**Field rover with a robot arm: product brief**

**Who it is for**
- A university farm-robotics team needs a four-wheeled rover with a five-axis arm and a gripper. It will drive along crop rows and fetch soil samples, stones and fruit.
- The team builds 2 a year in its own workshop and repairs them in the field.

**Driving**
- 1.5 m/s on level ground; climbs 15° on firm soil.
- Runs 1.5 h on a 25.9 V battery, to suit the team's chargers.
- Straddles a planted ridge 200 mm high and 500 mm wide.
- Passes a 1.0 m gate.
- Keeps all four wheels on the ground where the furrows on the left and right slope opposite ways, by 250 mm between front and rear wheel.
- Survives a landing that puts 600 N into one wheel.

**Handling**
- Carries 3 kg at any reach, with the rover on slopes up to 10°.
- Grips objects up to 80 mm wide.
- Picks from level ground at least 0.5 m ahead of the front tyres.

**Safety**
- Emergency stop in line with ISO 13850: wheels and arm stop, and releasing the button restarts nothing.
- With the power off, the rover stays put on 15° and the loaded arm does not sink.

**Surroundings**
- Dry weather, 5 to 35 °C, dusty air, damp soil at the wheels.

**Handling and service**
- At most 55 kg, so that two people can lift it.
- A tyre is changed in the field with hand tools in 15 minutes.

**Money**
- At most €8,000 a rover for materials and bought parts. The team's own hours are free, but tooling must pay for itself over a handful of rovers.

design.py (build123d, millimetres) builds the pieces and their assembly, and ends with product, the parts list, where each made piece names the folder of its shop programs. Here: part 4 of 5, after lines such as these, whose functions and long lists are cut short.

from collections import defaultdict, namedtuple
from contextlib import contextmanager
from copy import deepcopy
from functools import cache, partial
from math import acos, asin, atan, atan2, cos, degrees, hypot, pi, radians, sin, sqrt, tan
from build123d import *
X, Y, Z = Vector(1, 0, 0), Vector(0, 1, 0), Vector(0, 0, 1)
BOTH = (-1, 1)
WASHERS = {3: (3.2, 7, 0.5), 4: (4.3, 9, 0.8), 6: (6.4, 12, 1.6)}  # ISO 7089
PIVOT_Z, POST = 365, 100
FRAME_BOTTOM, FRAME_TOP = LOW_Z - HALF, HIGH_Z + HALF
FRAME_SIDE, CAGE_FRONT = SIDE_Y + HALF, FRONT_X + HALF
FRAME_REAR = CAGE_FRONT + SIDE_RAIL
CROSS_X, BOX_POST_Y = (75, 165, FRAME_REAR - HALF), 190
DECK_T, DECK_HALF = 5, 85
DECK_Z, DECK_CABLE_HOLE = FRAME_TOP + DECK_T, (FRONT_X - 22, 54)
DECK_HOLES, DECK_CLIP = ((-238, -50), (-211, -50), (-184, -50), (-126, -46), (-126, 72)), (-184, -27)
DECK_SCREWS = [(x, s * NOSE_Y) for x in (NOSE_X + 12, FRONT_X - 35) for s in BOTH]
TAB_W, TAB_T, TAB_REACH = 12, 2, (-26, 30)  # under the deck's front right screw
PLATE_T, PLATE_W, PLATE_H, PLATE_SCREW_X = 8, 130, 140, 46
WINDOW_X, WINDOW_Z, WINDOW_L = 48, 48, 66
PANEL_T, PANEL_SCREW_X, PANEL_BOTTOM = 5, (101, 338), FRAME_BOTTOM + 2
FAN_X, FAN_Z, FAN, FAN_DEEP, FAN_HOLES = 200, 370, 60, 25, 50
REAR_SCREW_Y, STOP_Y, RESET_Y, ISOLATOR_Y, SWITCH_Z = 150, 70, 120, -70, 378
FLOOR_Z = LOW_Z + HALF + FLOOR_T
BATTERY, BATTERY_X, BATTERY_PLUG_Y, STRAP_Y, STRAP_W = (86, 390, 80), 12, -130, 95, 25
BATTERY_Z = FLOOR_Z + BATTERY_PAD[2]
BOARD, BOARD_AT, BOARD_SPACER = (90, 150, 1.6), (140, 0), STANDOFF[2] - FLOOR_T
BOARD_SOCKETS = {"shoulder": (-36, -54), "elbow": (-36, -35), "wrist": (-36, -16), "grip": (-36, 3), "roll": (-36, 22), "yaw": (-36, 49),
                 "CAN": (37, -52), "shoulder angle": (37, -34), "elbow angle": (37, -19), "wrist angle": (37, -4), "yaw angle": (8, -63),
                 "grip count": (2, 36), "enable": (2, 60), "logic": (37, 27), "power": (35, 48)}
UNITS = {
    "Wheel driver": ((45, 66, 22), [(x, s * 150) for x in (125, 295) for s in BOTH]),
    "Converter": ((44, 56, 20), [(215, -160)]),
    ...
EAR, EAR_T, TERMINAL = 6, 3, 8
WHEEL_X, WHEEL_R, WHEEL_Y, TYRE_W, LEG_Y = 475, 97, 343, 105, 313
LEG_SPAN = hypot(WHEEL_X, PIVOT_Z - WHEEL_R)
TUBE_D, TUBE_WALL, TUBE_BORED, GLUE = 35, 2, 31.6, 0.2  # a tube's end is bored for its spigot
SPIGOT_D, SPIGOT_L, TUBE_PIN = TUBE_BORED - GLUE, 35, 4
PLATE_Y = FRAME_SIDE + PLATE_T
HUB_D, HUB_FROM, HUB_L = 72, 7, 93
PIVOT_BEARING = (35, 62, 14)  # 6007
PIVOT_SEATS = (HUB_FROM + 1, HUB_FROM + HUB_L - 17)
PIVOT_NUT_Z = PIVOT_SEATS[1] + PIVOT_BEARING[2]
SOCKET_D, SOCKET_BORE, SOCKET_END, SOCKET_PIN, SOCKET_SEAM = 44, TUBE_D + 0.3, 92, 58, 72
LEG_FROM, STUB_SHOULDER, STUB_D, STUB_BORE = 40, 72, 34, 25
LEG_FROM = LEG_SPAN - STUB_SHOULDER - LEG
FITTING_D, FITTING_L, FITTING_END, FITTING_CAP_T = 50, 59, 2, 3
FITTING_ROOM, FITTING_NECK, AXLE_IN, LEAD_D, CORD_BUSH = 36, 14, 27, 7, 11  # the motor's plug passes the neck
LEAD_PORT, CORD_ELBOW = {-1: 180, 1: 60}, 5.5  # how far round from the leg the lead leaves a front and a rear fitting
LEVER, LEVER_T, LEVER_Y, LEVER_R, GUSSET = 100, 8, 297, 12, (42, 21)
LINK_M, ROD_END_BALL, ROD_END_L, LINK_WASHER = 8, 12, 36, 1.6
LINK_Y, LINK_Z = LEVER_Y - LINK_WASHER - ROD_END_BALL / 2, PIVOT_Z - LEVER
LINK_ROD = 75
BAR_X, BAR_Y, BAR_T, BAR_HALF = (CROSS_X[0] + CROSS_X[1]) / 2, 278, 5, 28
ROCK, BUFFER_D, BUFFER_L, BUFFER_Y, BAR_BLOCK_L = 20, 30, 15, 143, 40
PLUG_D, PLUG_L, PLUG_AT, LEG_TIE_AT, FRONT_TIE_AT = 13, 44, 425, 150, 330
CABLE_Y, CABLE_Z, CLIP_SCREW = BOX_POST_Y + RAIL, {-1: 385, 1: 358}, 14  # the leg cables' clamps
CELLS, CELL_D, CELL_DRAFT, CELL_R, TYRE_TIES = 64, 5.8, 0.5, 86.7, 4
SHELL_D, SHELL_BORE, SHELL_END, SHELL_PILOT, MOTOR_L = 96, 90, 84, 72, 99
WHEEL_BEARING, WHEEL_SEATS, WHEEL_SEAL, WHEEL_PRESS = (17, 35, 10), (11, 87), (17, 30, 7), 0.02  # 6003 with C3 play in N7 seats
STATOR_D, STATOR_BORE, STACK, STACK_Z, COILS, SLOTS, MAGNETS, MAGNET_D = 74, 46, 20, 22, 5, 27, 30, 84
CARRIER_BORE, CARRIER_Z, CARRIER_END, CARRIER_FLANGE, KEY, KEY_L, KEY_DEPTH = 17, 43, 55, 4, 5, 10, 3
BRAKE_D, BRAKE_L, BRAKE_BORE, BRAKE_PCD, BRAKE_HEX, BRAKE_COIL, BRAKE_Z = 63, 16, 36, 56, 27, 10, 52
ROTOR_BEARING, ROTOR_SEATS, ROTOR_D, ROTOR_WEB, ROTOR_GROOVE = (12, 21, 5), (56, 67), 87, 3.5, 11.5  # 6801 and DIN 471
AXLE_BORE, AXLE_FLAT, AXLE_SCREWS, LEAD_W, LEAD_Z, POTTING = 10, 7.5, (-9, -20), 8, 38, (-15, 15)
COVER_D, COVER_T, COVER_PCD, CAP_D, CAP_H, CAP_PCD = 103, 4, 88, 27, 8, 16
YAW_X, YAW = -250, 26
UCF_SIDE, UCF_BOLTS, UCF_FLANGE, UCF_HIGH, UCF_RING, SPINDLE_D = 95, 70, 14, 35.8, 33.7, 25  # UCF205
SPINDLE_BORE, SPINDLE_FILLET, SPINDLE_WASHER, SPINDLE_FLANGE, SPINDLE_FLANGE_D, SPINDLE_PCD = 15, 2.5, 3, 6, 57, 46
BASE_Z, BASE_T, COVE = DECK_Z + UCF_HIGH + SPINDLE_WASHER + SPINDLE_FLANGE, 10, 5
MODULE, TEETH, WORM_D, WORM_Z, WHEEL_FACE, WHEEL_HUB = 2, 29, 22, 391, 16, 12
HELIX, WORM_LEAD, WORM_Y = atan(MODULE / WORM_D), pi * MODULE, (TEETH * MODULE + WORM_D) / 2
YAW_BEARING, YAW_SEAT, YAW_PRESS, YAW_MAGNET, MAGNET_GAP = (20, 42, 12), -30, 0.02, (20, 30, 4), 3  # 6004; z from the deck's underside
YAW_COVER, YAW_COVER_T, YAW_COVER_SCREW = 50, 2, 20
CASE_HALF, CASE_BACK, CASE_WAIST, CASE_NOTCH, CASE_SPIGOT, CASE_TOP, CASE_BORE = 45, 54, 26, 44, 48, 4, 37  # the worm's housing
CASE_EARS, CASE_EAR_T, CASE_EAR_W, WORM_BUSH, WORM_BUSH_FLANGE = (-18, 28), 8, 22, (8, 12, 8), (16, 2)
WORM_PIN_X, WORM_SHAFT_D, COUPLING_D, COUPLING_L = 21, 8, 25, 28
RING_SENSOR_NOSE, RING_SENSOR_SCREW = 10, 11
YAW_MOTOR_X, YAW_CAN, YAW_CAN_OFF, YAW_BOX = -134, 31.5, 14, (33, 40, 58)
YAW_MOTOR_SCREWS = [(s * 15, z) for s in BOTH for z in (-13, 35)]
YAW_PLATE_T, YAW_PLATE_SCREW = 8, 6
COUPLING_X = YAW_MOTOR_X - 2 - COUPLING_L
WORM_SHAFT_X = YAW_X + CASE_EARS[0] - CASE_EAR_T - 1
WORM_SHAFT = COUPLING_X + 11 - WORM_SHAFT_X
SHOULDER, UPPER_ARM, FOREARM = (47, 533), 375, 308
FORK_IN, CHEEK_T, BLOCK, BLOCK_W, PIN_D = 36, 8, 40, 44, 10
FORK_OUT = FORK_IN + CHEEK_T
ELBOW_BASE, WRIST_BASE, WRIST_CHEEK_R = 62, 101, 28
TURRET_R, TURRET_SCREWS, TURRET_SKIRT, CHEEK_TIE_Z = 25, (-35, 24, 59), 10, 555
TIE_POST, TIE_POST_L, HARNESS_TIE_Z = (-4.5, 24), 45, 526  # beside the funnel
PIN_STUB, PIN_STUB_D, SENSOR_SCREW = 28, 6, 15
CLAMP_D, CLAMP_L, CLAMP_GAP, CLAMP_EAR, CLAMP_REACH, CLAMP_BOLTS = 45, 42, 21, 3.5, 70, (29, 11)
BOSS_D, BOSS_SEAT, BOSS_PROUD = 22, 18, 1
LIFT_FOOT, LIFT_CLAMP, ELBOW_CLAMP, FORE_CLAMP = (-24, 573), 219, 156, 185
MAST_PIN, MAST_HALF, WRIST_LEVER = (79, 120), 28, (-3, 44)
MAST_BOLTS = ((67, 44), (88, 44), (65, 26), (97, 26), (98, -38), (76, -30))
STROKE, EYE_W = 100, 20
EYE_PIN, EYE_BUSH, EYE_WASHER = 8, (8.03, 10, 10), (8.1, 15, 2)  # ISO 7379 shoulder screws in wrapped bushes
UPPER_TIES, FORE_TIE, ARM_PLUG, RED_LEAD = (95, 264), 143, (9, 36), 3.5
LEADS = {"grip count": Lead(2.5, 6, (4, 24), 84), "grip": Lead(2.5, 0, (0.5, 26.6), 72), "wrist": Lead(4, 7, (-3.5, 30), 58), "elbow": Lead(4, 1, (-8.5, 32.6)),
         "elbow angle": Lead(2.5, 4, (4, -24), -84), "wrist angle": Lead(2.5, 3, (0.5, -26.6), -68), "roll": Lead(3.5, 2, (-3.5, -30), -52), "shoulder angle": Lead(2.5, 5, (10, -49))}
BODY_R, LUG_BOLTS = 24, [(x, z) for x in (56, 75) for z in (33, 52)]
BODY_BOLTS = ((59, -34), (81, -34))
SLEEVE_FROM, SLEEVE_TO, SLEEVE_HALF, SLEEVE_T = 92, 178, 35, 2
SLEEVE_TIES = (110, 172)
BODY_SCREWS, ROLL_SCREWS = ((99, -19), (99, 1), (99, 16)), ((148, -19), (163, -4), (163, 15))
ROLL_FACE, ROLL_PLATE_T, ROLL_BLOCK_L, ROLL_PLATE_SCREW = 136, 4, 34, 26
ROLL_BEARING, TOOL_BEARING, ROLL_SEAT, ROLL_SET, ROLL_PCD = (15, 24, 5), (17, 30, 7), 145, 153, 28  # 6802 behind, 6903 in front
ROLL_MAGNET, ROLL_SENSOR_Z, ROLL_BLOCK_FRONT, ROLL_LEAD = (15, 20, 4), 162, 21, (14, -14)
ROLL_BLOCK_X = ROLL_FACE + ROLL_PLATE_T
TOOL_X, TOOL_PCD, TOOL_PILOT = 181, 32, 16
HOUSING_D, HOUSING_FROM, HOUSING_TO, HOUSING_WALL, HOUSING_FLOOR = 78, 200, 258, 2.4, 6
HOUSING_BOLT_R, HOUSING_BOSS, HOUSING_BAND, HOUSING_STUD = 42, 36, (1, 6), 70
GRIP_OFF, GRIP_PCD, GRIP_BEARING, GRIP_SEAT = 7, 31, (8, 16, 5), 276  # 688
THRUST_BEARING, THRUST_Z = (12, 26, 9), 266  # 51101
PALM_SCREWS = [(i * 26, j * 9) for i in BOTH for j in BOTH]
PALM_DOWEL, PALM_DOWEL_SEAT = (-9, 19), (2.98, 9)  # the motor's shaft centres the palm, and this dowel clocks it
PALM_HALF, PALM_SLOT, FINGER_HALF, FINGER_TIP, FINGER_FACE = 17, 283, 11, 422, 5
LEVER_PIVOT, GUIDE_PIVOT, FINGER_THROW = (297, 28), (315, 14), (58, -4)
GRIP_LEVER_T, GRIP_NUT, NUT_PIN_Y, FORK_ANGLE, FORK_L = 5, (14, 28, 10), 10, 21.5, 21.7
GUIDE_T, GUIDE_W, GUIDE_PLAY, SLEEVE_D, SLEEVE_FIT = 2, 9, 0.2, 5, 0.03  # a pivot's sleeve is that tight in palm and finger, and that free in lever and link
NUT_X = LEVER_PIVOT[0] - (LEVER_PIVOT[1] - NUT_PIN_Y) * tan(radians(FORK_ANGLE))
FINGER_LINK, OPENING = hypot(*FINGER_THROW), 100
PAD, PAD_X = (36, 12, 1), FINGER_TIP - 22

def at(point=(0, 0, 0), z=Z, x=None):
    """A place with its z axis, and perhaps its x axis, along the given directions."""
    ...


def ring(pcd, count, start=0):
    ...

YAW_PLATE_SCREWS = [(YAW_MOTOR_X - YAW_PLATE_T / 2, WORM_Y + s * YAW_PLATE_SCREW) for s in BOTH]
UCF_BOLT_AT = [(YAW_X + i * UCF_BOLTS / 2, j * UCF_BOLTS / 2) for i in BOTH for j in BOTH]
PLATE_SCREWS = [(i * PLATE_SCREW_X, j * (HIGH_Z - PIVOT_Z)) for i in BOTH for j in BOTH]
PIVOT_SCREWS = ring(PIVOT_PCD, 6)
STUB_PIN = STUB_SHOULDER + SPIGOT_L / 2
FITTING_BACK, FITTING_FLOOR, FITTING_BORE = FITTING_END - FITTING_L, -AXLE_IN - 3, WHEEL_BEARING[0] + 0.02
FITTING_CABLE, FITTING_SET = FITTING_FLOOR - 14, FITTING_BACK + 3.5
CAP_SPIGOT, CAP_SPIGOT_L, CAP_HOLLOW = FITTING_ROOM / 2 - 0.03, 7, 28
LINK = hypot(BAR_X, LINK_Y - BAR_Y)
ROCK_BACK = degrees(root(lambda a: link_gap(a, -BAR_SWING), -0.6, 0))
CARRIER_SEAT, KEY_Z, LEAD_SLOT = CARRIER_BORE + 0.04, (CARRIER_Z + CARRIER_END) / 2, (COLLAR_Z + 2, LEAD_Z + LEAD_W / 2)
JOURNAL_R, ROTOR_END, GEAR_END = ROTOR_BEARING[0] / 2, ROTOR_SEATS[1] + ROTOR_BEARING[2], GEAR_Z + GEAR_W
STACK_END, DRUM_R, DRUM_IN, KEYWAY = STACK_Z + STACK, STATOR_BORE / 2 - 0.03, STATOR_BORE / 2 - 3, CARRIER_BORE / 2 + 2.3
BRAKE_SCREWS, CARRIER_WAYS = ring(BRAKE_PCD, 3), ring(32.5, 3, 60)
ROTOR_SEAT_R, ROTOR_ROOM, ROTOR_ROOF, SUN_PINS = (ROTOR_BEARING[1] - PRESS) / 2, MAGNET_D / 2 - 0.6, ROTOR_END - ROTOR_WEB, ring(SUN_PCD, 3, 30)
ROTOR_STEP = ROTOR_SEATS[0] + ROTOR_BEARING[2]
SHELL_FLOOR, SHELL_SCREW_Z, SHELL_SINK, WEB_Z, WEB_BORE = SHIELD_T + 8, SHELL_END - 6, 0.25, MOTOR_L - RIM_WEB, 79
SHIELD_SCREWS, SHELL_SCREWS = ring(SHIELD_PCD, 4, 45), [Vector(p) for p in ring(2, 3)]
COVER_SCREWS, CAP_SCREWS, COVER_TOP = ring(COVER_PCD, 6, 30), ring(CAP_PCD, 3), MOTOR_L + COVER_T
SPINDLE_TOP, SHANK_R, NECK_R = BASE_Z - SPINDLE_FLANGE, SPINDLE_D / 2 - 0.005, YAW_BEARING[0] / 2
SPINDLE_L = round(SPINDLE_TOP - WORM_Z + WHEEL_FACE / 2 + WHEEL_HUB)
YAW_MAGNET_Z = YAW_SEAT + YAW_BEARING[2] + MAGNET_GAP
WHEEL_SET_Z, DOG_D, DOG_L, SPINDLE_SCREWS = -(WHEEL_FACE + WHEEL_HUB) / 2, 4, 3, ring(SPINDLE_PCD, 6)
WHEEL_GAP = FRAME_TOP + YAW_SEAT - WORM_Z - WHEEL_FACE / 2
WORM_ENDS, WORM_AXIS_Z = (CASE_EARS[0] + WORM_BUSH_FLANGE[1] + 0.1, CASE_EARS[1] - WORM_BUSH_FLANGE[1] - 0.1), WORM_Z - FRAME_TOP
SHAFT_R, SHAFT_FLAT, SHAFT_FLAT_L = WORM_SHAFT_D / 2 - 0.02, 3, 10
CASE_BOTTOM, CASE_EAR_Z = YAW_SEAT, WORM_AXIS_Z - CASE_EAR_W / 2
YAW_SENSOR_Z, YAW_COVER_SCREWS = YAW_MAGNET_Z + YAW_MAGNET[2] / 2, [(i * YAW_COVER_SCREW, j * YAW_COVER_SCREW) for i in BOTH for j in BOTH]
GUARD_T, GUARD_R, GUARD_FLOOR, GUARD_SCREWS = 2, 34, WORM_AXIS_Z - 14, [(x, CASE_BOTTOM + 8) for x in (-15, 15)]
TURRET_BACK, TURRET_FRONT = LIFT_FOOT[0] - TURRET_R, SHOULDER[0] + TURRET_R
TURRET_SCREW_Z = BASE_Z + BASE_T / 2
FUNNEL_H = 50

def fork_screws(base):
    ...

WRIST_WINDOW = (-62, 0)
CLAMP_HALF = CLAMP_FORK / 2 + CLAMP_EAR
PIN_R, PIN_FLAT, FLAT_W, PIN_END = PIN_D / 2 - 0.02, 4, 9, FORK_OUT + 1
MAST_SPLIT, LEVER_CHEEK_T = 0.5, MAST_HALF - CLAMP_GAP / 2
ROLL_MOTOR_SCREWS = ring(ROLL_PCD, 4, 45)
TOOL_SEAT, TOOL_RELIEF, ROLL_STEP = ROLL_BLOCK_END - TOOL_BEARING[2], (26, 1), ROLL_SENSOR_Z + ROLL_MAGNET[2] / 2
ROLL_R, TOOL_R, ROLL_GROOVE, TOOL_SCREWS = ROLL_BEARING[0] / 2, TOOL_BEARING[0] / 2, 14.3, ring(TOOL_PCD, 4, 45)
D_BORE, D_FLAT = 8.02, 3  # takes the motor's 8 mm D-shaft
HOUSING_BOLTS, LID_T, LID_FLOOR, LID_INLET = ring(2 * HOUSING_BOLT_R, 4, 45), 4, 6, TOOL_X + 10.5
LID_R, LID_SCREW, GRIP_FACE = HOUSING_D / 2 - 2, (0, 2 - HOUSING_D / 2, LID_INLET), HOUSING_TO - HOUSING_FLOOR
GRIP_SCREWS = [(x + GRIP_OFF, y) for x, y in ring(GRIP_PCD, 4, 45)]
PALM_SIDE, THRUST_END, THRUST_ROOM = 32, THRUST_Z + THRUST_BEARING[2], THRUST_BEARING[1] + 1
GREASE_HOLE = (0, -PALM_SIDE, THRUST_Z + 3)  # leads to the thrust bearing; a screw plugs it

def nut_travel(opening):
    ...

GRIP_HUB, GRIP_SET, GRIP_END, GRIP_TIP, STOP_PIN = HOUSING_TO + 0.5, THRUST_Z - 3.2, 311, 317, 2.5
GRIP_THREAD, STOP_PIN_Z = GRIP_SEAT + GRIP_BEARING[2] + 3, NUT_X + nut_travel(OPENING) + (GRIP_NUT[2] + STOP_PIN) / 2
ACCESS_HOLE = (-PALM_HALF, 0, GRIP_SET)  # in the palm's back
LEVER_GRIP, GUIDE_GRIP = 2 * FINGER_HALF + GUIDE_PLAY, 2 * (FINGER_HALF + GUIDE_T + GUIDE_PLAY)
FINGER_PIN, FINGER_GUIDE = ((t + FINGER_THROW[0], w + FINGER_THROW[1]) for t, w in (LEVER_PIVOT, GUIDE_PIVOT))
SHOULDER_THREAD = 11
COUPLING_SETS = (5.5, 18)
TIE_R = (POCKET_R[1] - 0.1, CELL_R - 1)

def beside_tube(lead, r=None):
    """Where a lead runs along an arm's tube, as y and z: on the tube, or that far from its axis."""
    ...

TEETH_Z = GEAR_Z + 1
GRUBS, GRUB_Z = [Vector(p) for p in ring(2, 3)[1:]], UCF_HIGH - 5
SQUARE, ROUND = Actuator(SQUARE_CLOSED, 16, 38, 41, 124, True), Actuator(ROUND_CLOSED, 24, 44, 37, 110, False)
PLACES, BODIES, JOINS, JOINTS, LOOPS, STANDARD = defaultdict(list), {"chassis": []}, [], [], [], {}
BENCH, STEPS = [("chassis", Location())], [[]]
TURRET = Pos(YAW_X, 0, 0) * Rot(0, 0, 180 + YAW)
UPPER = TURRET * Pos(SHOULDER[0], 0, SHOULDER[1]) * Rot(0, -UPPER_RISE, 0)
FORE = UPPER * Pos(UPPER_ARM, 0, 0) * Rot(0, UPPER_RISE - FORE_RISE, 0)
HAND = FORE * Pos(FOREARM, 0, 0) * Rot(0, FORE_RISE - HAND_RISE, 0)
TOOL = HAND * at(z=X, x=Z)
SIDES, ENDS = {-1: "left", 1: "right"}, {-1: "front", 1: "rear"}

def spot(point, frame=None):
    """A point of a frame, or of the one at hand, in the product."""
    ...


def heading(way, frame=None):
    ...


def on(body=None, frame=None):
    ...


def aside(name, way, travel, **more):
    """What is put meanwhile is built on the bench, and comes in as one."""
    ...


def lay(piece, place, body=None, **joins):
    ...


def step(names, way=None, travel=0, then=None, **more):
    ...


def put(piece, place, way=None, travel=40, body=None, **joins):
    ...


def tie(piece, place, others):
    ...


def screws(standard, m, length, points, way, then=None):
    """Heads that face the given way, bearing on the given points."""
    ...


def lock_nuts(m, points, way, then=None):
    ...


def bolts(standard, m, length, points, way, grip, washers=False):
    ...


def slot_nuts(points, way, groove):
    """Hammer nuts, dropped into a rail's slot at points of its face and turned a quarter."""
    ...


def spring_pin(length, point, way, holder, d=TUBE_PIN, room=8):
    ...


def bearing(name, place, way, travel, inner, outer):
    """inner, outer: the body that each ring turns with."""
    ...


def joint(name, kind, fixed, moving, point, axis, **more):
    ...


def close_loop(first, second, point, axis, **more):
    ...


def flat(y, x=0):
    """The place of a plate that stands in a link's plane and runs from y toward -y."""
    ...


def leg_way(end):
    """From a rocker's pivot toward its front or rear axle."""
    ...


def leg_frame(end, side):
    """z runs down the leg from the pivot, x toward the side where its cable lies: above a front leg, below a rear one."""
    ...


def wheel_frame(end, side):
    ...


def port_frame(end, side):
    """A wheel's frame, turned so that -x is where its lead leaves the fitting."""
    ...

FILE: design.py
def build_rocker(s):
    rocker, out = SIDES[s] + " rocker", Y * s
    pivot = at((0, s * PLATE_Y, PIVOT_Z), out, X)
    with on(frame=pivot):
        points = [Vector(*p, -PLATE_T) for p in PLATE_SCREWS]
        slot_nuts(points, Z, X)
        with aside(SIDES[s] + " pivot", Z, 40):
            put("Side plate", Pos(0, 0, -PLATE_T))
            axle = put("Pivot axle", Location(), Z)
            screws("ISO4762", 5, 14, [(*p, -PLATE_T) for p in PIVOT_SCREWS], -Z)
        step([lay("Washer M5", Pos(*p, 0)) for p in PLATE_SCREWS], Z, 10)
        screws("ISO7380", 5, 14, [(*p, 1) for p in PLATE_SCREWS], Z)
    legs, fittings = {}, {}
    with on(rocker), aside(rocker, out, 120):
        hub = put("Rocker hub", pivot * Pos(0, 0, HUB_FROM))
        step([lay("Rocker lever", at((0, s * y + (s > 0) * LEVER_T, PIVOT_Z), -Y, X), weld=hub) for y in (LEVER_Y, 2 * LINK_Y - LEVER_Y - LEVER_T)], -Z, 40)
        centre, ways = Vector(0, s * LEG_Y, PIVOT_Z), [leg_way(end) for end in BOTH]
        sockets = [put("Leg socket", at(centre, way, Y.cross(way)), way, weld=hub) for way in ways]
        for end, way, socket in zip(BOTH, ways, sockets):
            legs[end] = put("Leg", at(centre + way * LEG_FROM, way, Y.cross(way)), way, 70, glue=socket)
            spring_pin(40, centre + way * SOCKET_PIN, out, socket)
            with aside(f"{ENDS[end]} {SIDES[s]} foot", way, 50), on(frame=wheel_frame(end, s)):
                with on(frame=port_frame(end, s)):
                    fittings[end] = put("Axle fitting", Location())
                stub = put("Leg stub", at((0, 0, LEG_Y - WHEEL_Y), X, Y), X, weld=fittings[end], glue=legs[end])
            spring_pin(35, centre + way * (LEG_SPAN - STUB_PIN), -out, stub)
        with on(frame=pivot):
            for z, way in zip(PIVOT_SEATS, (-Z, Z)):
                inner, outer = bearing("Pivot bearing", Pos(0, 0, z), way, 25, "chassis", rocker)
                JOINS.extend([[inner, axle, "press"], [outer, hub, "press"]])
                if way.Z < 0:
                    put("Pivot spacer", Pos(0, 0, z + PIVOT_BEARING[2]), Z, 90, "chassis")
    put("Pivot nut", pivot * Pos(0, 0, PIVOT_NUT_Z), out, 15)
    for end in BOTH:
        wheel, fixed = f"{ENDS[end]} {SIDES[s]} wheel", port_frame(end, s)
        with on(rocker, wheel_frame(end, s)):
            build_wheel(wheel, rocker, "Red rim" if end == s == -1 else "Yellow rim", fixed * Rot(0, 0, 180))
        with on(rocker, fixed):
            screws("ISO4026", 6, 16, [(-AXLE_FLAT - 16, 0, z) for z in AXLE_SCREWS], -X)
            put("Cord elbow" if end < 0 else "Cord bush", at((-FITTING_D / 2, 0, FITTING_CABLE), X, Y * -s), -X, 12, press=fittings[end])
            put("Fitting cap", Pos(0, 0, FITTING_BACK), -Z, 15)
            screws("ISO4026", 4, 5, [(CAP_SPIGOT + 5, 0, FITTING_SET)], X)
        with on(rocker, leg_frame(end, s)):
            plug = put("Motor plug", Pos((TUBE_D + PLUG_D) / 2, 0, PLUG_AT), X, 20)
            tie("Plug tie", Pos(0, 0, PLUG_AT), [plug, legs[end]])
            for z in (LEG_TIE_AT, FRONT_TIE_AT) if end < 0 else (LEG_TIE_AT,):
                tie("Plug tie", Pos(0, 0, z), legs[end])
        joint(wheel, "hinge", rocker, wheel, (end * WHEEL_X, s * (WHEEL_Y + TYRE_W / 2), WHEEL_R), -Y)
        joint(wheel + " rotor", "hinge", rocker, wheel + " rotor", (end * WHEEL_X, s * (WHEEL_Y + ROTOR_STEP), WHEEL_R), -Y)


def build_motor(wheel, rocker):
    """Stator, brake and rotor on the axle; it returns the axle, and the gears that go on next."""
    rotor = wheel + " rotor"
    axle = put("Wheel axle", Location())
    put("Key", at((CARRIER_BORE / 2 - KEY_DEPTH, 0, KEY_Z), X, Z), X, 10)
    with aside(wheel + " carrier", Z, 80):
        carrier = put("Stator carrier", Location(), press=axle)
        step([lay("Stator", Pos(0, 0, STACK_Z), glue=carrier), *[lay("Coil heads", Pos(0, 0, z)) for z in (STACK_Z - COILS, STACK_END)],
              lay("Hall board", at((0, 0, STACK_Z - COILS), -Z, X))], -Z, 50)
    step([lay("Lead potting", Pos(0, 0, POTTING[0]), glue=axle)], in_place="poured")
    step([lay("Wheel brake", Pos(0, 0, BRAKE_Z)), lay("Brake disc", Pos(0, 0, BRAKE_Z), rotor)], Z, 50)
    screws("ISO4762", 3, 14, [(*p, BRAKE_Z + BRAKE_COIL) for p in BRAKE_SCREWS], Z)
    with on(rotor), aside(rotor, Z, 80):
        bell = put("Rotor bell", Location())
        for z, way, travel in zip(ROTOR_SEATS, (-Z, Z), (45, 10)):
            inner, outer = bearing("Rotor bearing", Pos(0, 0, z), way, travel, rocker, rotor)
            JOINS.extend([[inner, axle, "press"], [outer, bell, "press"]])
        put("Magnet ring", Pos(0, 0, STACK_Z), -Z, 25, glue=bell)
        step([lay("Dowel 3x6", Pos(*p, TEETH_Z - 6), press=bell) for p in SUN_PINS], Z, 8)
    put("Rotor circlip", Pos(0, 0, ROTOR_END), Z, 30, snap=axle)
    return axle, [lay("Sun gear", Location(), rotor), lay("Planet carrier", Location())]


def build_wheel(wheel, rocker, rim, fixed):
    """fixed: the frame of the axle, whose flat and lead look toward +x."""
    with aside(wheel, Z, 60):
        with on(wheel):
            shield = put("Inner shield", Location())
            inside = bearing("Wheel bearing", Pos(0, 0, WHEEL_SEATS[0]), Z, 20, rocker, wheel)
            put("Motor shell", Location(), Z, 30)
            screws("ISO10642", 4, 12, [(*p, 0) for p in SHIELD_SCREWS], -Z)
        with aside(wheel + " motor", Z, 120), on(frame=fixed):  # a tube through the seal's empty bore backs the bearing's inner ring
            axle, gears = build_motor(wheel, rocker)
        with on(wheel):
            gears = step([*gears, lay("Ring gear", Location())], Z, 30)
            with aside(wheel + " outer shield", Z, 30):
                lid = put("Outer shield", Location(), glue=gears[2])
                outside = bearing("Wheel bearing", Pos(0, 0, WHEEL_SEATS[1]), -Z, 30, rocker, wheel)
            JOINS.extend([[inside[0], axle, "press"], [inside[1], shield, "press"], [outside[0], gears[1], "press"], [outside[1], lid, "press"]])
            for way in SHELL_SCREWS:
                screws("ISO10642", 4, 10, [way * (SHELL_D / 2 - SHELL_SINK) + Z * SHELL_SCREW_Z], way)
            put("Wheel seal", Pos(0, 0, 3), -Z, AXLE_IN + 15, press=shield)  # a fitting sleeve takes its lip over the axle's end and flat
            with aside(wheel + " tyre", Z, 110):
                name = put(rim, Location())
                tyre = put("Tyre", Location(), Z, 110)
                for k in range(TYRE_TIES):
                    tie("Tyre tie", Rot(0, 0, 360 * k / TYRE_TIES) * at((sum(TIE_R) / 2, 0, TYRE_W / 2), Y, X), [tyre, name])
            put("Wheel cover", Location(), Z, 20)
            screws("ISO4762", 4, 14, [(*p, COVER_TOP) for k, p in enumerate(COVER_SCREWS) if k % 3 != 1], Z)  # the other two threads take a puller
            put("Hub cap", Pos(0, 0, COVER_TOP), Z, 10)
            screws("ISO10642", 4, 12, [(*p, COVER_TOP + CAP_H) for p in CAP_SCREWS], Z)


def build_links():
    for s in BOTH:
        rocker, link, out = SIDES[s] + " rocker", SIDES[s] + " link", Y * s
        front, rear = Vector(0, s * LINK_Y, LINK_Z), Vector(BAR_X, s * BAR_Y, LINK_Z)
        along = (rear - front).normalized()
        with on(link), aside(link, -Z, 30, turn={"at": front, "axis": Z, "angle": s * 12}):
            put("Link rod", at(front + along * (LINK - LINK_ROD) / 2, -along))
            for end, way, bolt, body in ((front, -along, out, rocker), (rear, along, Z, "cross bar")):
                put("Nut M8", at(end - way * ROD_END_L, -way), way, 25)
                step([lay("Rod end", at(end, way, bolt.cross(way))), lay("Rod end ball", at(end, X, bolt.cross(X)), body)], way, 20)
        with on(rocker):
            step([lay("Washer M8", at(front + Y * k * ROD_END_BALL / 2, Y * k)) for k in BOTH], -Z, 25)
            half = LEVER_Y + LEVER_T - LINK_Y
            bolts("ISO4762", LINK_M, 45, [front + out * half], out, 2 * half)
        with on("cross bar"):
            half = ROD_END_BALL / 2 + BAR_T
            bolts("ISO4762", LINK_M, 35, [rear - Z * half], -Z, 2 * half)
        travel = {"range": [round(ROCK_BACK, 2), ROCK], "holds_by": "load"} if s < 0 else {}
        joint(rocker, "hinge", "chassis", rocker, (0, s * LEG_Y, PIVOT_Z), Y, **travel)
        joint(link, "ball", rocker, link, front, along)
        close_loop(link, "cross bar", rear, Z, type="ball")


def ring_sensor(face, out, across):
    put("Ring sensor", at(face, out, across), out, 15)
    screws("ISO7380", 3, 8, [Vector(face) + out * 3 + across * s * RING_SENSOR_SCREW for s in BOTH], out)

def build_deck():
    points = [(*p, FRAME_TOP) for p in DECK_SCREWS]
    slot_nuts(points, Z, X)
    off = YAW - 30  # the spindle's cross hole, a bolt pitch round from the arm, stands this far from y
    under, above = Pos(YAW_X, 0, FRAME_TOP), Pos(YAW_X, 0, DECK_Z)
    with aside("deck", Z, 90):
        put("Deck", Pos(0, 0, FRAME_TOP))
        put("Grommet", Pos(*DECK_CABLE_HOLE, FRAME_TOP), Z, 10)
        put("Cable clamp", at((DECK_CLIP[0], DECK_CLIP[1] - CLIP_SCREW, FRAME_TOP), -Z, Y), -Z, 20)
        bolts("ISO7380", 5, 16, [(*DECK_CLIP, DECK_Z)], Z, DECK_T + 3)
        with aside("worm housing", -Z, 20), on(frame=under):
            case = put("Worm housing", Location())
            for x, way in zip(CASE_EARS, (X, -X)):
                put("Worm bush", at((x, WORM_Y, WORM_AXIS_Z), way), way, 12, press=case)
            ring_sensor((0, -CASE_WAIST, YAW_SENSOR_Z), -Y, X)
        # The flange bearing is centred on a mandrel in the housing's seat, and then screwed down
        step([lay("Flange bearing", above), lay("Flange bearing ring", above, "turret")], Z, 20)
        screws("ISO7380", 10, 35, [(*p, DECK_Z + UCF_FLANGE) for p in UCF_BOLT_AT], Z)
        with on("turret", TURRET), aside("turret", Z, SPINDLE_L + 10):
            base = put("Turret base", Pos(0, 0, BASE_Z))
            spindle = put("Yaw spindle", Pos(0, 0, SPINDLE_TOP) * Rot(0, 0, 60), -Z, SPINDLE_L + 10)
            screws("ISO4762", 5, 14, [(*p, SPINDLE_TOP) for p in SPINDLE_SCREWS], -Z)
            put("Spindle washer", Pos(0, 0, SPINDLE_TOP - SPINDLE_WASHER), -Z, SPINDLE_L + 5)
            for s in BOTH:
                put(f"Spring pin {TUBE_PIN}x{TIE_POST_L}", Pos(TIE_POST[0], s * TIE_POST[1], BASE_Z), Z, 20, press=base)  # the harness is tied to it
            put("Cable funnel", Pos(0, 0, BASE_Z + BASE_T), Z, 10, glue=base)
            fork("Turret cheek", 0, SHOULDER, [(x, TURRET_SCREW_Z) for x in TURRET_SCREWS], LIFT_FOOT)
        with on("turret", above):
            for way in GRUBS:
                screws("ISO4026", 6, 6, [way * (SPINDLE_D / 2 + 6) + Z * GRUB_Z], way)
        with on("turret", under):
            put("Yaw magnet", Pos(0, 0, YAW_MAGNET_Z), -Z, 60, glue=spindle)
            put("Magnet spacer", Pos(0, 0, YAW_MAGNET_Z - MAGNET_GAP), -Z, 60)
            inner, outer = bearing("Yaw bearing", Pos(0, 0, YAW_SEAT), -Z, 55, "turret", "chassis")
            JOINS.extend([[inner, spindle, "press"], [outer, case, "press"]])
            with on("chassis"):
                put("Yaw bearing cover", Pos(0, 0, CASE_BOTTOM - YAW_COVER_T), -Z, 40)
                screws("ISO7380", 4, 8, [(*p, CASE_BOTTOM - YAW_COVER_T) for p in YAW_COVER_SCREWS], -Z)
            put("Worm wheel spacer", Pos(0, 0, YAW_SEAT - WHEEL_GAP), -Z, 40)
        with on("turret", Pos(YAW_X, 0, WORM_Z) * Rot(0, 0, 90 + off)):
            put("Worm wheel", Location(), -Z, 35)
            for s in BOTH:
                put("Dog screw", at((s * NECK_R, 0, WHEEL_SET_Z), X * s), X * s, 13)
        axis = at((0, WORM_Y, WORM_Z), X, -Y) * Rot(0, 0, off * TEETH)
        set_screw = lambda z: screws("ISO4026", 4, 10, [(SHAFT_FLAT + 10, 0, COUPLING_X + z)], X)
        with aside("yaw motor", -Z, 80):
            motor = at((YAW_MOTOR_X, WORM_Y, WORM_Z), -X, -Y)
            step([lay("Yaw motor", motor), lay("Yaw motor shaft", axis * at((0, 0, YAW_MOTOR_X), -Z, X), "worm")])
            with on(frame=motor):
                put("Yaw motor plate", Location(), Z, 25)
                screws("ISO7380", 4, 12, [(*p, YAW_PLATE_T) for p in YAW_MOTOR_SCREWS], Z)
            with on("worm", axis):
                put("Coupling", Pos(0, 0, COUPLING_X), -Z, 20)
                set_screw(COUPLING_SETS[1])
        screws("ISO7380", 5, 14, [(*p, DECK_Z) for p in YAW_PLATE_SCREWS], Z)
        worm = put("Worm", axis * Pos(0, 0, YAW_X), Y, 35, "worm")
        with on("worm", axis):
            put("Worm shaft", Pos(0, 0, WORM_SHAFT_X), -Z, WORM_SHAFT + 5)
            spring_pin(16, (0, 0, YAW_X + WORM_PIN_X), -Y, worm, 3)
            set_screw(COUPLING_SETS[0])
        with on(frame=under):
            put("Gear guard", Location(), -Z, 50)
            screws("ISO7380", 4, 8, [(x, CASE_BACK + GUARD_T, z) for x, z in GUARD_SCREWS], Y)
    tab = Vector(*DECK_SCREWS[1], DECK_Z)
    screws("ISO7380", 5, 10, [(*p, DECK_Z) for p in DECK_SCREWS if p != DECK_SCREWS[1]], Z)
    put("Deck tab", Pos(tab), Z, 10)
    screws("ISO7380", 5, 12, [tab + Z * TAB_T], Z)
    joint("yaw", "hinge", "chassis", "turret", (YAW_X, 0, DECK_Z + 15), Z, range=[-90 - YAW, 90 - YAW])
    joint("worm", "hinge", "chassis", "worm", (YAW_X, WORM_Y, WORM_Z), X)


def fork(piece, x, pivot, points, foot=None):
    """Two cheeks with their screws; bushes and bosses are pressed in on the bench."""
    for s in BOTH:
        with aside(f"{SIDES[-s]} {piece.lower()}", Y * s, 45):
            cheek = put(piece, flat(FORK_OUT if s > 0 else -FORK_IN, x))
            put("Joint bush", at((x + pivot[0], s * FORK_IN, pivot[1]), Y * -s), Y * -s, 12, press=cheek)
            if foot:
                put("Foot boss", at((foot[0], s * FORK_IN, foot[1]), Y * -s), Y * -s, 12, press=cheek)
        screws("ISO10642", 5, 16, [(x + a, s * FORK_OUT, b) for a, b in points], Y * s)


def clamp(x, way, pipe, travel):
    put("Actuator clamp", at((x, 0, 0), X, way), -X, travel, clamp=pipe)
    bolts("ISO7380", 5, 40, [Vector(x + s * CLAMP_BOLTS[1], CLAMP_HALF, 0) + way * CLAMP_BOLTS[0] for s in BOTH], Y, 2 * CLAMP_HALF)


def build_link(piece, length, base, cheek, clamps, set_way):
    end = length - base
    head = put("Fork base", at((end, 0, 0), -X, Z))
    pipe = put(piece, at((BLOCK / 2, 0, 0), X, Z), -X, 50, glue=head)
    spring_pin(35, (end - SPIGOT_L / 2, 0, 0), Y, head)
    for x, way in clamps:
        clamp(x, way, pipe, x + 10)
    block = put("Root block", at(z=X, x=set_way), -X, 50, glue=pipe)
    spring_pin(35, ((BLOCK + SPIGOT_L) / 2, 0, 0), Y, block)
    fork(cheek, length, (0, 0), fork_screws(base))
    return pipe


def pin_joint(set_way, m, end_piece):
    """Spacers, the pin with its magnet, the set screw on the pin's flat, and what the pin's stub carries."""
    step([lay("Joint spacer", at((0, s * BLOCK_W / 2, 0), Y * s)) for s in BOTH], set_way, 45)
    place = at(z=Y, x=set_way)
    with aside(f"{BENCH[-1][0]} pin", Y, 100):
        pin = put("Joint pin", place)
        put("Sensor magnet", place * Pos(0, 0, -PIN_END), -Y, 10, glue=pin)
    length = {6: 16, 4: 10}[m]
    screws("ISO4026", m, length, [set_way * (PIN_FLAT + length)], set_way)
    if end_piece == "Pin collar":
        put(end_piece, place * Pos(0, 0, PIN_END + 12), Y, 25, press=pin)
    else:
        put(end_piece, place * Pos(0, 0, PIN_END), Y, 35, glue=pin)


def angle_sensor(x, z):
    put("Angle sensor", at((x, -FORK_OUT, z), -Y, Z), -Y, 10)
    screws("ISO7380", 3, 10, [(x, -FORK_OUT - 3, z + s * SENSOR_SCREW) for s in BOTH], -Y)


def eye_bush(mouth, way, holder):
    """Pressed in flush with the mouth of its hole."""
    put("Eye bush", at(mouth, way), -way, EYE_BUSH[2] + 2, press=holder)


def build_hand():
    body = put("Wrist body", Location())
    put("Insert M4", at((0, 0, -14), -Z), -Z, 10, press=body)
    for s in BOTH:
        with aside(SIDES[s] + " lever cheek", Y * s, 20):
            cheek = put("Lever cheek", at((0, s * CLAMP_GAP / 2 - (s < 0) * LEVER_CHEEK_T, 0), Y, Z))
            eye_bush((WRIST_LEVER[1], s * CLAMP_GAP / 2, WRIST_LEVER[0]), Y * s, cheek)
    bolts("ISO4762", 4, 65, [(n, -MAST_HALF, t) for t, n in LUG_BOLTS], -Y, 2 * MAST_HALF, washers=True)
    with aside("roll drive", Z, 95):
        block = put("Roll block", Location())
        with on("tool"), aside("roll spindle", Z, 45):
            spindle = put("Roll spindle", Location())
            rings = [bearing("Tool bearing", Pos(0, 0, TOOL_SEAT), -Z, 40, "tool", "hand")]
            put("Roll magnet", Pos(0, 0, ROLL_STEP - ROLL_MAGNET[2]), -Z, 30, glue=spindle)
        rings.append(bearing("Roll bearing", Pos(0, 0, ROLL_SEAT), -Z, 15, "tool", "hand"))
        JOINS.extend([name, holder, "press"] for pair in rings for name, holder in zip(pair, (spindle, block)))
        put("Circlip", Pos(0, 0, ROLL_SEAT - 1), -Z, 10, "tool", snap=spindle)
        with aside("roll motor", -Z, 25):
            step([lay("Roll motor", Pos(0, 0, ROLL_FACE), clamp=body), lay("Roll brake", Pos(0, 0, ROLL_FACE)), lay("Roll motor shaft", Pos(0, 0, ROLL_FACE), "tool")])
            put("Roll motor plate", Pos(0, 0, ROLL_FACE), Z, 30)
            screws("ISO10642", 3, 10, [(*p, ROLL_BLOCK_X) for p in ROLL_MOTOR_SCREWS], Z)
        screws("ISO7380", 4, 12, [(0, s * ROLL_PLATE_SCREW, ROLL_FACE) for s in BOTH], -Z)
        with on("tool"):
            screws("ISO4026", 4, 4, [(D_FLAT + 4, 0, ROLL_SET)], X)
        ring_sensor((ROLL_BLOCK_FRONT, 0, ROLL_SENSOR_Z), X, Y)
    bolts("ISO7380", 4, 30, [(n, -CLAMP_GAP / 2, t) for t, n in BODY_BOLTS], -Y, CLAMP_GAP, washers=True)
    shells = [put("Roll bracket", Location(), -X, 50), put("Roll cover", Location(), X, 50)]
    for s in BOTH:
        screws("TAPPING", 3.5, 9.5, [(n, s * SLEEVE_HALF, t) for t, n in BODY_SCREWS], Y * s)
        screws("ISO7380", 4, 8, [(n, s * SLEEVE_HALF, t) for t, n in ROLL_SCREWS], Y * s)
    for t in SLEEVE_TIES:
        tie("Cover tie", Pos(0, 0, t), shells)
    with on("tool"):
        put("Grip lid", Location(), Z, 20)
        screws("ISO7380", 4, 12, [(*p, TOOL_X + LID_FLOOR) for p in TOOL_SCREWS], Z)
        screws("TAPPING", 3.5, 9.5, [LID_SCREW], -Y)
        with aside("gripper", Z, 30):
            build_gripper()
        stud, boss = HOUSING_BOLTS[2], HOUSING_FROM + HOUSING_BOSS  # at the left rear, a long stud stands in for the bolt
        screws("ISO4762", 4, 45, [(*p, boss) for p in HOUSING_BOLTS if p != stud], Z)
        with aside("housing stud", Z, 50):
            put("Housing stud", Pos(*stud, HOUSING_FROM - LID_T - 6 + HOUSING_STUD))
            step([lay("Lock nut M4", Pos(*stud, boss))], Z, 30)
        for p in HOUSING_BOLTS:
            lock_nuts(4, [(*p, HOUSING_FROM - LID_T)], -Z, Vector(p))
    joint("wrist roll", "hinge", "hand", "tool", (0, 0, ROLL_SET), Z, range=[-180, 180])


def build_gripper():
    to_access = Rot(0, 0, 180)  # the shaft's flat and the set screw look toward the palm's back
    put("Grip housing", Location())
    step([lay("Grip motor", Pos(0, 0, GRIP_FACE)), lay("Grip motor shaft", Pos(0, 0, GRIP_FACE) * to_access, "grip screw")], -Z, 80)
    screws("ISO10642", 3, 10, [(*p, HOUSING_TO) for p in GRIP_SCREWS], Z)
    with aside("grip screw", Z, 20):
        spindle = put("Grip screw", to_access, body="grip screw")
        step([lay(f"Thrust bearing {part}", at((0, 0, THRUST_END), -Z), body) for part, body in (("shaft washer", "grip screw"), ("balls", "thrust cage"), ("housing washer", "tool"))], Z, 55)
        with aside("palm", Z, 60):  # the screw's hub stands on the anvil, and a tube through the nut's pocket presses the inner ring
            palm = put("Palm", Location())
            put("Dowel 3x14", at((*PALM_DOWEL, HOUSING_TO + PALM_DOWEL_SEAT[1]), -Z), -Z, 12, press=palm)
            inner, outer = bearing("Grip bearing", Pos(0, 0, GRIP_SEAT), -Z, 30, "grip screw", "tool")
            JOINS.extend([[inner, spindle, "press"], [outer, palm, "press"]])
    screws("TAPPING", 3.5, 16, [(n, w, GRIP_FACE) for w, n in PALM_SCREWS], -Z)
    with on("grip screw"):
        screws("ISO4026", 4, 5, [(-7.5, 0, GRIP_SET)], -X)
    put("Palm plug", at(ACCESS_HOLE, -X), -X, 10, press=palm)
    screws("TAPPING", 3.5, 9.5, [GREASE_HOLE], -Y)
    with on("grip nut"), aside("grip nut", Z, 40):
        nut = put("Grip nut", Pos(0, 0, NUT_X))
        for s in BOTH:
            put("Dowel 3x14", at((-GRIP_NUT[0] / 2, s * NUT_PIN_Y, NUT_X), X), X, 18, press=nut)
    with on("grip screw"):
        spring_pin(12, (0, 0, STOP_PIN_Z), Y, spindle, STOP_PIN, 32)
    joint("grip screw", "hinge", "tool", "grip screw", (0, 0, GRIP_SEAT + 2), Z)
    joint("thrust cage", "hinge", "tool", "thrust cage", (0, 0, THRUST_Z + THRUST_BEARING[2] / 2), Z)
    joint("grip", "slide", "tool", "grip nut", (0, 0, NUT_X), Z, range=[nut_travel(0), nut_travel(OPENING)])
    for s in BOTH:
        lever, finger = (f"{SIDES[s]} {name}" for name in ("lever", "finger"))
        place = lambda p, x=0: Vector(x, s * p[1], p[0])
        away = place((sin(radians(FORK_ANGLE)), cos(radians(FORK_ANGLE))))
        sleeve = lambda piece, p, grip, holder: put(piece, at(place(p, -grip / 2), X), X, grip + 4, press=holder)
        bolt = lambda p, grip, length: bolts("ISO7380", 3, length, [place(p, grip / 2)], X, grip, washers=True)
        put("Grip lever", at(place(LEVER_PIVOT, s * GRIP_LEVER_T / 2), X * -s, Z), away, 35, lever)
        sleeve("Lever sleeve", LEVER_PIVOT, LEVER_GRIP, palm)
        bolt(LEVER_PIVOT, LEVER_GRIP, 30)
        sleeve("Guide sleeve", GUIDE_PIVOT, GUIDE_GRIP, palm)
        with on(finger):
            with aside(finger, Z, 25):
                tip = put("Finger", at(z=X * -s, x=Z))
                put("Finger pad", at(place((PAD_X, FINGER_FACE)), Y * -s, Z), Y * -s, 5, glue=tip)
                sleeve("Guide sleeve", FINGER_GUIDE, GUIDE_GRIP, tip)
            sleeve("Lever sleeve", FINGER_PIN, LEVER_GRIP, tip)
            bolt(FINGER_PIN, LEVER_GRIP, 30)
        joint(lever, "hinge", "tool", lever, place(LEVER_PIVOT), X * -s)
        joint(finger, "hinge", lever, finger, place(FINGER_PIN), X * -s)
        for i in BOTH:
            guide, x = f"{ENDS[-i]} {SIDES[s]} guide", i * (FINGER_HALF + GUIDE_PLAY / 2)
            put("Guide link", at((place(GUIDE_PIVOT, x) + place(FINGER_GUIDE, x)) / 2, X * i, place(FINGER_THROW)), X * i, 10, guide)
            joint(guide, "hinge", "tool", guide, place(GUIDE_PIVOT, x + i * GUIDE_T / 2), X * -s)
            close_loop(guide, finger, place(FINGER_GUIDE, x + i * GUIDE_T / 2), X)
        bolt(GUIDE_PIVOT, GUIDE_GRIP, 35)
        with on(finger):
            bolt(FINGER_GUIDE, GUIDE_GRIP, 35)
        close_loop(lever, "grip nut", place((NUT_X, NUT_PIN_Y)), X, type="slot", along=heading(away))


# Name and kind; for the rear pin and the rod's pin the link, the place, the fork's half width and the screw's shoulder; and the motor's side
ACTUATORS = {
    "shoulder": ("Arm", SQUARE, ("turret", TURRET, LIFT_FOOT, FORK_OUT + BOSS_PROUD, 90), ("upper arm", UPPER, (LIFT_CLAMP, CLAMP_REACH), CLAMP_HALF, 30), -1),
    "elbow": ("Arm", SQUARE, ("upper arm", UPPER, (ELBOW_CLAMP, -CLAMP_REACH), CLAMP_HALF, 30), ("forearm", FORE, (FORE_CLAMP, -CLAMP_REACH), CLAMP_HALF, 30), 1),
    "wrist": ("Wrist", ROUND, ("forearm", FORE, MAST_PIN, MAST_HALF, 60), ("hand", HAND, WRIST_LEVER, MAST_HALF, 60), -1),
}


def actuator_frame(name):
    """The case's place, and the length from pin to pin."""
    *_, rear, front, side = ACTUATORS[name]
    foot, eye = (spot((p[0], 0, p[1]), frame) for _, frame, p, *_ in (rear, front))
    return at(foot, eye - foot, heading(Y, TURRET).cross(eye - foot) * side), (eye - foot).length


def build_actuator(name):
    title, kind, rear, front, _ = ACTUATORS[name]
    frame, length = actuator_frame(name)
    case, rod = name + " actuator", name + " rod"
    with on(case, frame):
        with aside(case, X, 70):
            parts = step([lay(f"{title} actuator {part}", Location()) for part in ("case", "motor", "end shield", "wiper")] + [lay(f"{title} actuator rod", Pos(0, 0, length), rod)])
            for body, z, eye in ((case, 0, parts[0]), (rod, length, parts[-1])):
                for s in BOTH:
                    with on(body):
                        eye_bush((0, s * EYE_W / 2, z), Y * -s, eye)
        joint(case, "hinge", rear[0], case, (0, 0, 0), Y)
        joint(rod, "slide", case, rod, (0, 0, kind.closed - 20), Z, range=[round(kind.closed - length, 1), round(kind.closed + STROKE - length, 1)])
        close_loop(rod, front[0], (0, 0, length), Y)
    for body, link, (x, z), half, shoulder in (rear, front):
        with on(body, link):
            for s in BOTH if shoulder > 2 * half else ():
                put("Pin washer", at((x, s * half, z), Y * s), Y * s, 10)
            put(f"Shoulder screw 8x{shoulder}", at((x, shoulder / 2, z), Y), Y, shoulder + SHOULDER_THREAD + 2)
            put("Washer M6", at((x, -shoulder / 2, z), -Y), -Y, SHOULDER_THREAD + 2)
            lock_nuts(6, [(x, -shoulder / 2 - WASHERS[6][2], z)], -Y)


def build_arm():
    with on("upper arm", UPPER):
        with aside("upper arm", X, 60):
            build_link("Upper tube", UPPER_ARM, ELBOW_BASE, "Elbow cheek", ((LIFT_CLAMP, Z), (ELBOW_CLAMP, -Z)), -Z)
        pin_joint(-Z, 6, "Pin collar")
        joint("shoulder", "hinge", "turret", "upper arm", (0, 0, 0), -Y, range=[-78, 2])
    with on("forearm", FORE):
        with aside("forearm", Z, 60):
            pipe = build_link("Forearm tube", FOREARM, WRIST_BASE, "Wrist cheek", ((FORE_CLAMP, -Z),), Z)
            for piece, way in (("Right mast half", -Y), ("Left mast half", Y)):
                with aside(piece.lower(), way, 30):
                    eye_bush(Vector(MAST_PIN[0], 0, MAST_PIN[1]) + way * CLAMP_GAP / 2, way, put(piece, flat(0), clamp=pipe))
            for places, half, length in ((MAST_BOLTS[:2] + MAST_BOLTS[4:5], MAST_HALF, 65), (MAST_BOLTS[2:4] + MAST_BOLTS[5:], MAST_HALF - 7, 50)):
                bolts("ISO4762", 4, length, [(x, half, z) for x, z in places], Y, 2 * half, washers=True)
        pin_joint(Z, 6, "Pin collar")
        joint("elbow", "hinge", "upper arm", "forearm", (0, 0, 0), -Y, range=[-3, 29])
    with on("hand", HAND):
        with aside("hand", X, 70), on(frame=TOOL):
            build_hand()
        pin_joint(-X, 4, "Pin sleeve")
        joint("wrist", "hinge", "forearm", "hand", (0, 0, 0), -Y, range=[-10, 80])
    for body, frame, pivot in (("turret", TURRET, SHOULDER), ("upper arm", UPPER, (UPPER_ARM, 0)), ("forearm", FORE, (FOREARM, 0))):
        with on(body, frame):
            angle_sensor(*pivot)
    for name in ACTUATORS:
        build_actuator(name)
    build_harness()


SENSOR_Y, WINDOW_AT, UNDER_LOOPS = -FORK_OUT - 5, FOREARM + WRIST_WINDOW[0], BASE_Z + BASE_T + ARM_PLUG[0] / 2 + 1
FUNNEL_TOP = BASE_Z + BASE_T + FUNNEL_H


def over_rim(name):
    """Where a lead has passed the funnel's rim, as closely as it bends: below the swing of the shoulder's gearbox."""
    return (*LEADS[name].strand, FUNNEL_TOP + 2.3 * LEADS[name].d - 3)


# Each lead parts at a plug near its motor or sensor: piece, link, the two corners of the lead between which it lies, and the side from which a hand reaches it
PLUGS = {
    "shoulder": ("Arm plug", "turret", TURRET, (TURRET_BACK - 6, 40, 468), (TURRET_BACK - 6, 40, 536), -X),
    "shoulder angle": ("Arm plug", "turret", TURRET, over_rim("shoulder angle"), (*LEADS["shoulder angle"].strand, 486), -Y),
    "elbow": ("Arm plug", "turret", TURRET, (*LEADS["elbow"].strand, UNDER_LOOPS), (92, 26, UNDER_LOOPS), X),
    "elbow angle": ("Arm plug", "upper arm", UPPER, (304, SENSOR_Y, 0), (UPPER_ARM - 11, SENSOR_Y, 0), -Y),
    "wrist": ("Red arm plug", "upper arm", UPPER, (305, 36, 40), (366, 49, 60), Y),
    "wrist angle": ("Arm plug", "forearm", FORE, (WINDOW_AT - 4, SENSOR_Y, 0), (FOREARM - 11, SENSOR_Y, 0), -Y),
    "roll": ("Arm plug", "forearm", FORE, (186, -17, 31), (WINDOW_AT, -17, 31), Z - Y),
    "grip": ("Arm plug", "hand", TOOL, (-64, 10, 51), (-74, 10, 143), -Y),
    "grip count": ("White arm plug", "forearm", FORE, (WINDOW_AT, 54, 0), (WINDOW_AT - 4, 48, -55), Y),
}


def build_harness():
    """The leads are tied to the turret's posts before they form their loops, and again along both tubes."""
    for piece, body, frame, a, b, way in PLUGS.values():
        with on(body, frame):
            put(piece, at((Vector(a) + Vector(b)) / 2, Vector(b) - Vector(a)), way, 55)
    with on("turret", TURRET):
        for k, s in enumerate(BOTH, 1):
            tie("Post tie", at((0, 0, HARNESS_TIE_Z), Z * s, X), f"Spring pin {TUBE_PIN}x{TIE_POST_L}-{k}")
        tie("Cheek tie", at((LIFT_FOOT[0], FORK_IN + CHEEK_T / 2, CHEEK_TIE_Z), -Z, X), "Turret cheek-2")
    for body, frame, pipe, places in (("upper arm", UPPER, "Upper tube-1", UPPER_TIES), ("forearm", FORE, "Forearm tube-1", (FORE_TIE,))):
        with on(body, frame):
            for x in places:
                tie("Harness tie", at((x, 0, 0), X, Y), pipe)


def copies(piece, shape):
    return [place * shape for place in PLACES[piece]]


# ---------------------------------------------------------------- cables

BLACK, RED, YELLOW, GREY = "black rubber", "red plastic", "yellow plastic", "grey plastic"
OVER_BATTERY, UNDER_BATTERY, OVER_BOARD, UNDER_SPINDLE = BATTERY_Z + BATTERY[2] + 3, (FLOOR_Z + BATTERY_Z) / 2, 353, 348
LOOP_X, LOOP_Z = 22, 504  # the loops at the shoulder: their rising strand and their bottom


def run(body, frame, *corners):
    return [(body, spot(p, frame)) for p in corners]


def inside(*corners):
    return run("chassis", Location(), *corners)


def cable(d, finish, corners, bend=0):
    """Laid straight from corner to corner; each is rounded to 3.2 diameters, or to as much of bend as there is room for."""
    points = [p for _, p in corners]
    ways = [(b - a).normalized() for a, b in zip(points, points[1:])]
    turns = [0] + [tan(radians(u.get_angle(v)) / 2) for u, v in zip(ways, ways[1:])] + [0]
    room = [(b - a).length / max(s + t, 0.01) for a, b, s, t in zip(points, points[1:], turns, turns[1:])]
    through = [[*corners[0], ways[0]]]
    for k, (body, point) in enumerate(corners[1:-1], 1):
        reach = min(max(3.2 * d, bend), room[k - 1], room[k]) * turns[k]
        for p, way in ((point - ways[k - 1] * reach, ways[k - 1]), (point + ways[k] * reach, ways[k])):
            if (p - through[-1][1]).length > 1 and (p - points[-1]).length > 1:
                through.append([body, p, way])
    return {"d": d, "finish": finish, "through": through + [[*corners[-1], ways[-1]]]}


def terminal(name, row, pole, copy=0):
    (length, _, high), places = UNITS[name]
    return Vector(places[copy][0] + row * (length / 2 - 5), places[copy][1] + pole * TERMINAL, FLOOR_Z + high - 1)


def socket(name):
    return Vector(*BOARD_AT, FLOOR_Z + BOARD_SPACER + BOARD[2]) + Vector(BOARD_SOCKETS[name])


def rise(point, z):
    return [point, Vector(point.X, point.Y, z)]

def box_cables():
    fuse = lambda row, pole: terminal("Fuse block", row, pole)
    plug = Vector(BATTERY_X - BATTERY[0] / 2 - 5, BATTERY_PLUG_Y, BATTERY_Z + BATTERY[2] - 2)
    behind = lambda y, deep, z=0: [Vector(FRAME_REAR + PANEL_T - deep - k, y, SWITCH_Z + z) for k in (0, 24)]
    over = lambda y: [*rise(plug + Y * y, plug.Z + 20), (BATTERY_X + 5, plug.Y + y, plug.Z + 20), (BATTERY_X + 45, plug.Y + y, OVER_BATTERY)]
    arches = [(6, RED, fuse(1, -4), terminal("Contactor", 1, -2), 392), (6, RED, terminal("Contactor", 1, 0), fuse(1, -2), 400),
              (5, BLACK, fuse(-1, -1), socket("power"), 372), (3, BLACK, fuse(-1, 0), socket("logic"), 382), (4, BLACK, fuse(-1, -3), terminal("Converter", -1, 2), 384),
              (4, BLACK, terminal("Converter", 1, 2), terminal("Computer", 1, -4), 366), (4, GREY, terminal("Computer", 1, 4), terminal("Radio", 1, -2), 410),
              (3, GREY, terminal("Computer", -1, 0), socket("CAN"), 362)]
    drivers = lambda row, pole, k: terminal("Wheel driver", row, pole * (-1, 1)[k % 2], k)
    for k, (row, pole, z) in enumerate(((-1, -2, 392), (-1, 2, 366), (1, 0, 418), (1, 4, 376))):
        arches.append((6, BLACK, fuse(row, pole), drivers(1 if k < 2 else -1, -3, k), z))
    chain = [terminal("Computer", -1, -4), drivers(-1, -3, 0), drivers(1, -1, 0), drivers(-1, -1, 2), drivers(1, -3, 2), drivers(1, -3, 3), drivers(-1, -1, 3), drivers(1, -1, 1)]
    arches += [(3, GREY, a, b, z) for a, b, z in zip(chain[::2], chain[1::2], (360, 352, 352, 352))]
    relay = lambda row, pole: terminal("Safety relay", row, pole)
    arches += [(3, RED, fuse(1, 3), relay(-1, 2), 369), (3, RED, relay(-1, 1), terminal("Contactor", -1, 2), 384), (5, BLACK, fuse(1, 2), terminal("Chopper", -1, 4), 362),
               (2.5, GREY, relay(-1, -1), terminal("Computer", 1, 2), 358), (2.5, YELLOW, relay(-1, 0), terminal("Switch receiver", 1, -3), 406),
               (2.5, YELLOW, terminal("Switch receiver", -1, -3), socket("enable"), 358),
               (3, YELLOW, relay(-1, -2), drivers(-1, 1, 2), 355), (3, YELLOW, drivers(-1, 0, 2), drivers(1, 0, 0), 352),
               (3, YELLOW, relay(1, 2), drivers(1, -2, 3), 356), (3, YELLOW, drivers(-1, 0, 3), drivers(1, 0, 1), 352)]
    return [cable(d, finish, inside(*rise(a, z), *rise(b, z)[::-1])) for d, finish, a, b, z in arches] + [
        cable(6, RED, inside(*over(-4), (250, ISOLATOR_Y - 10, OVER_BATTERY), *behind(ISOLATOR_Y - 10, 45)[::-1])),
        cable(6, BLACK, inside(*over(4), *rise(fuse(-1, -4), OVER_BATTERY)[::-1])),
        cable(6, RED, inside(*behind(ISOLATOR_Y + 10, 45), *rise(fuse(1, -3), SWITCH_Z + 6)[::-1])),
        cable(4, BLACK, inside(*behind(0, 20), *rise(fuse(1, -1), 410)[::-1])),
        *[cable(3, RED, inside(*behind(STOP_Y + s * 12, 47, s * 5), *rise(relay(1, 1 - (s > 0)), SWITCH_Z + s * 5)[::-1])) for s in BOTH],
        cable(2.5, GREY, inside(*behind(RESET_Y, 33), (308, 100, 392), (308, 20, 392), *rise(relay(1, -1), 392)[::-1])),
        cable(2, GREY, inside(behind(-3.5, 20)[0], (308, -3.5, SWITCH_Z), *rise(relay(1, -2), SWITCH_Z - 10)[::-1])),
        cable(3, BLACK, inside(*rise(terminal("Contactor", -1, 1), 374), *rise(fuse(1, 1), 374)[::-1])),
        *[cable(3, BLACK, inside(*rise(fuse(-1, 2 + s), FAN_Z + FAN / 2 - 1), (FAN_X, s * (FRAME_SIDE - FAN_DEEP), FAN_Z + FAN / 2 - 1))) for s in BOTH]]


def wheel_cables(end, s):
    """A sleeved cable from the driver through the side plate and down the leg to the plug; from there the motor's own, through the hollow axle."""
    rocker, leg, lane = SIDES[s] + " rocker", leg_frame(end, s), (TUBE_D + PLUG_D) / 2
    start, x, z = terminal("Wheel driver", -end, 3 * s, end + 1 + (s > 0)), end * WINDOW_X, CABLE_Z[end]
    if end < 0:
        corners = inside(*rise(start, z), (97, s * CABLE_Y, z), (x, s * CABLE_Y, z), (x, s * 278, z)) + run(rocker, leg, (lane + 4, 0, 100), (lane, 0, LEG_TIE_AT - 12))
    else:
        corners = (inside(*rise(start, 372), (243, s * CABLE_Y, 372), (105, s * CABLE_Y, z), (x - 3, s * CABLE_Y, z), (x, s * 280, z))
                   + run(rocker, Location(), (x + 2, s * 296, 300)) + run(rocker, leg, (lane, 0, LEG_TIE_AT - 18)))
    port, hug = partial(run, rocker, port_frame(end, s)), FITTING_D / 2 + CORD_ELBOW
    lead = run(rocker, leg, (lane, 0, PLUG_AT + PLUG_L / 2), (lane, 0, PLUG_AT + 45))
    axle = port((0, 0, FITTING_CABLE), (0, 0, LEAD_Z), (-STATOR_BORE / 2, 0, LEAD_Z))
    if end < 0:  # close round the fitting into the elbow bush, and on from there
        leads = [lead + port((8, -s * hug, FITTING_CABLE), (-hug, -s * hug, FITTING_CABLE), (-hug, 0, FITTING_CABLE)), port((-hug, 0, FITTING_CABLE)) + axle]
    else:  # straight in from under the leg, above the fitting's underside
        leads = [lead + port((-43, 0, FITTING_CABLE)) + axle]
    way, top = Vector(CARRIER_WAYS[0]) * -1, ROTOR_SEATS[0] - 2
    brake = port((1 - DRUM_IN, 0, LEAD_Z - 7), way + Z * (LEAD_Z - 7), way + Z * top, way.normalized() * BRAKE_BORE / 2 + Z * (top + 4))
    return [cable(10, BLACK, corners + run(rocker, leg, (lane, 0, PLUG_AT - PLUG_L / 2))), *[cable(LEAD_D, BLACK, part) for part in leads], cable(1.5, BLACK, brake)]


def under_battery(start, lane):
    """From a socket of the arm board forward, under the battery, which so lifts out freely."""
    return [*rise(start, OVER_BOARD), (CROSS_X[0], lane, OVER_BOARD), (CROSS_X[0], lane, UNDER_BATTERY)]


def up_the_spindle(name):
    """From the arm board up the hollow spindle, and over the funnel's rim."""
    k, over = LEADS[name].place, over_rim(name)
    a, b = ring(9.5 * (k < 7), 7, 90)[k % 7]
    foot, lane = spot((a, b, UNDER_SPINDLE), TURRET), 4.5 * (k - 5)
    return inside(*under_battery(socket(name), lane), (-62, lane, UNDER_BATTERY), (-125, lane, foot.Z), foot) + run("turret", TURRET, (a, b, over[2]), over)


def under_tie(lead, x):
    return [(x + s * 6, *beside_tube(lead)) for s in BOTH]


def up_the_arm(name, elbow=True):
    """Below the post's tie hangs a loop that the shoulder draws out; then along the upper arm, and perhaps over the elbow and past the mast."""
    lead = LEADS[name]
    (x, y_loop), (y, z), s = lead.strand, beside_tube(lead, 27), 1 if lead.angle > 0 else -1
    lane = s * (abs(lead.angle) / 3 + 1)
    corners = up_the_spindle(name) + run("turret", TURRET, (x, y_loop, LOOP_Z), (LOOP_X, y_loop, LOOP_Z), (LOOP_X, y_loop, SHOULDER[1] + 8))
    corners += run("upper arm", UPPER, (55, y_loop, 22), *under_tie(lead, UPPER_TIES[0]), (ELBOW_CLAMP - 28, y, z), (LIFT_CLAMP + 23, y, z), *under_tie(lead, UPPER_TIES[1]))
    if elbow:
        corners += run("upper arm", UPPER, (300, lane, 33), (UPPER_ARM + 38, lane, 38))
        corners += run("forearm", FORE, (24, lane, 36), (46, s * 31.5, z), (120, s * 31.5, z), *under_tie(lead, FORE_TIE), (FORE_CLAMP - 22, y, z + 1))
    return corners


def plugged(name, finish, before, after=(), bend=0):
    """The two halves of a lead: up to its plug, and on from it."""
    _, body, frame, a, b, _ = PLUGS[name]
    middle, half = (Vector(a) + Vector(b)) / 2, (Vector(b) - Vector(a)).normalized() * ARM_PLUG[1] / 2
    d = LEADS[name].d if name in LEADS else RED_LEAD
    return [cable(d, finish, before + run(body, frame, a, middle - half)), cable(d, finish, run(body, frame, middle + half, b) + list(after), bend)]
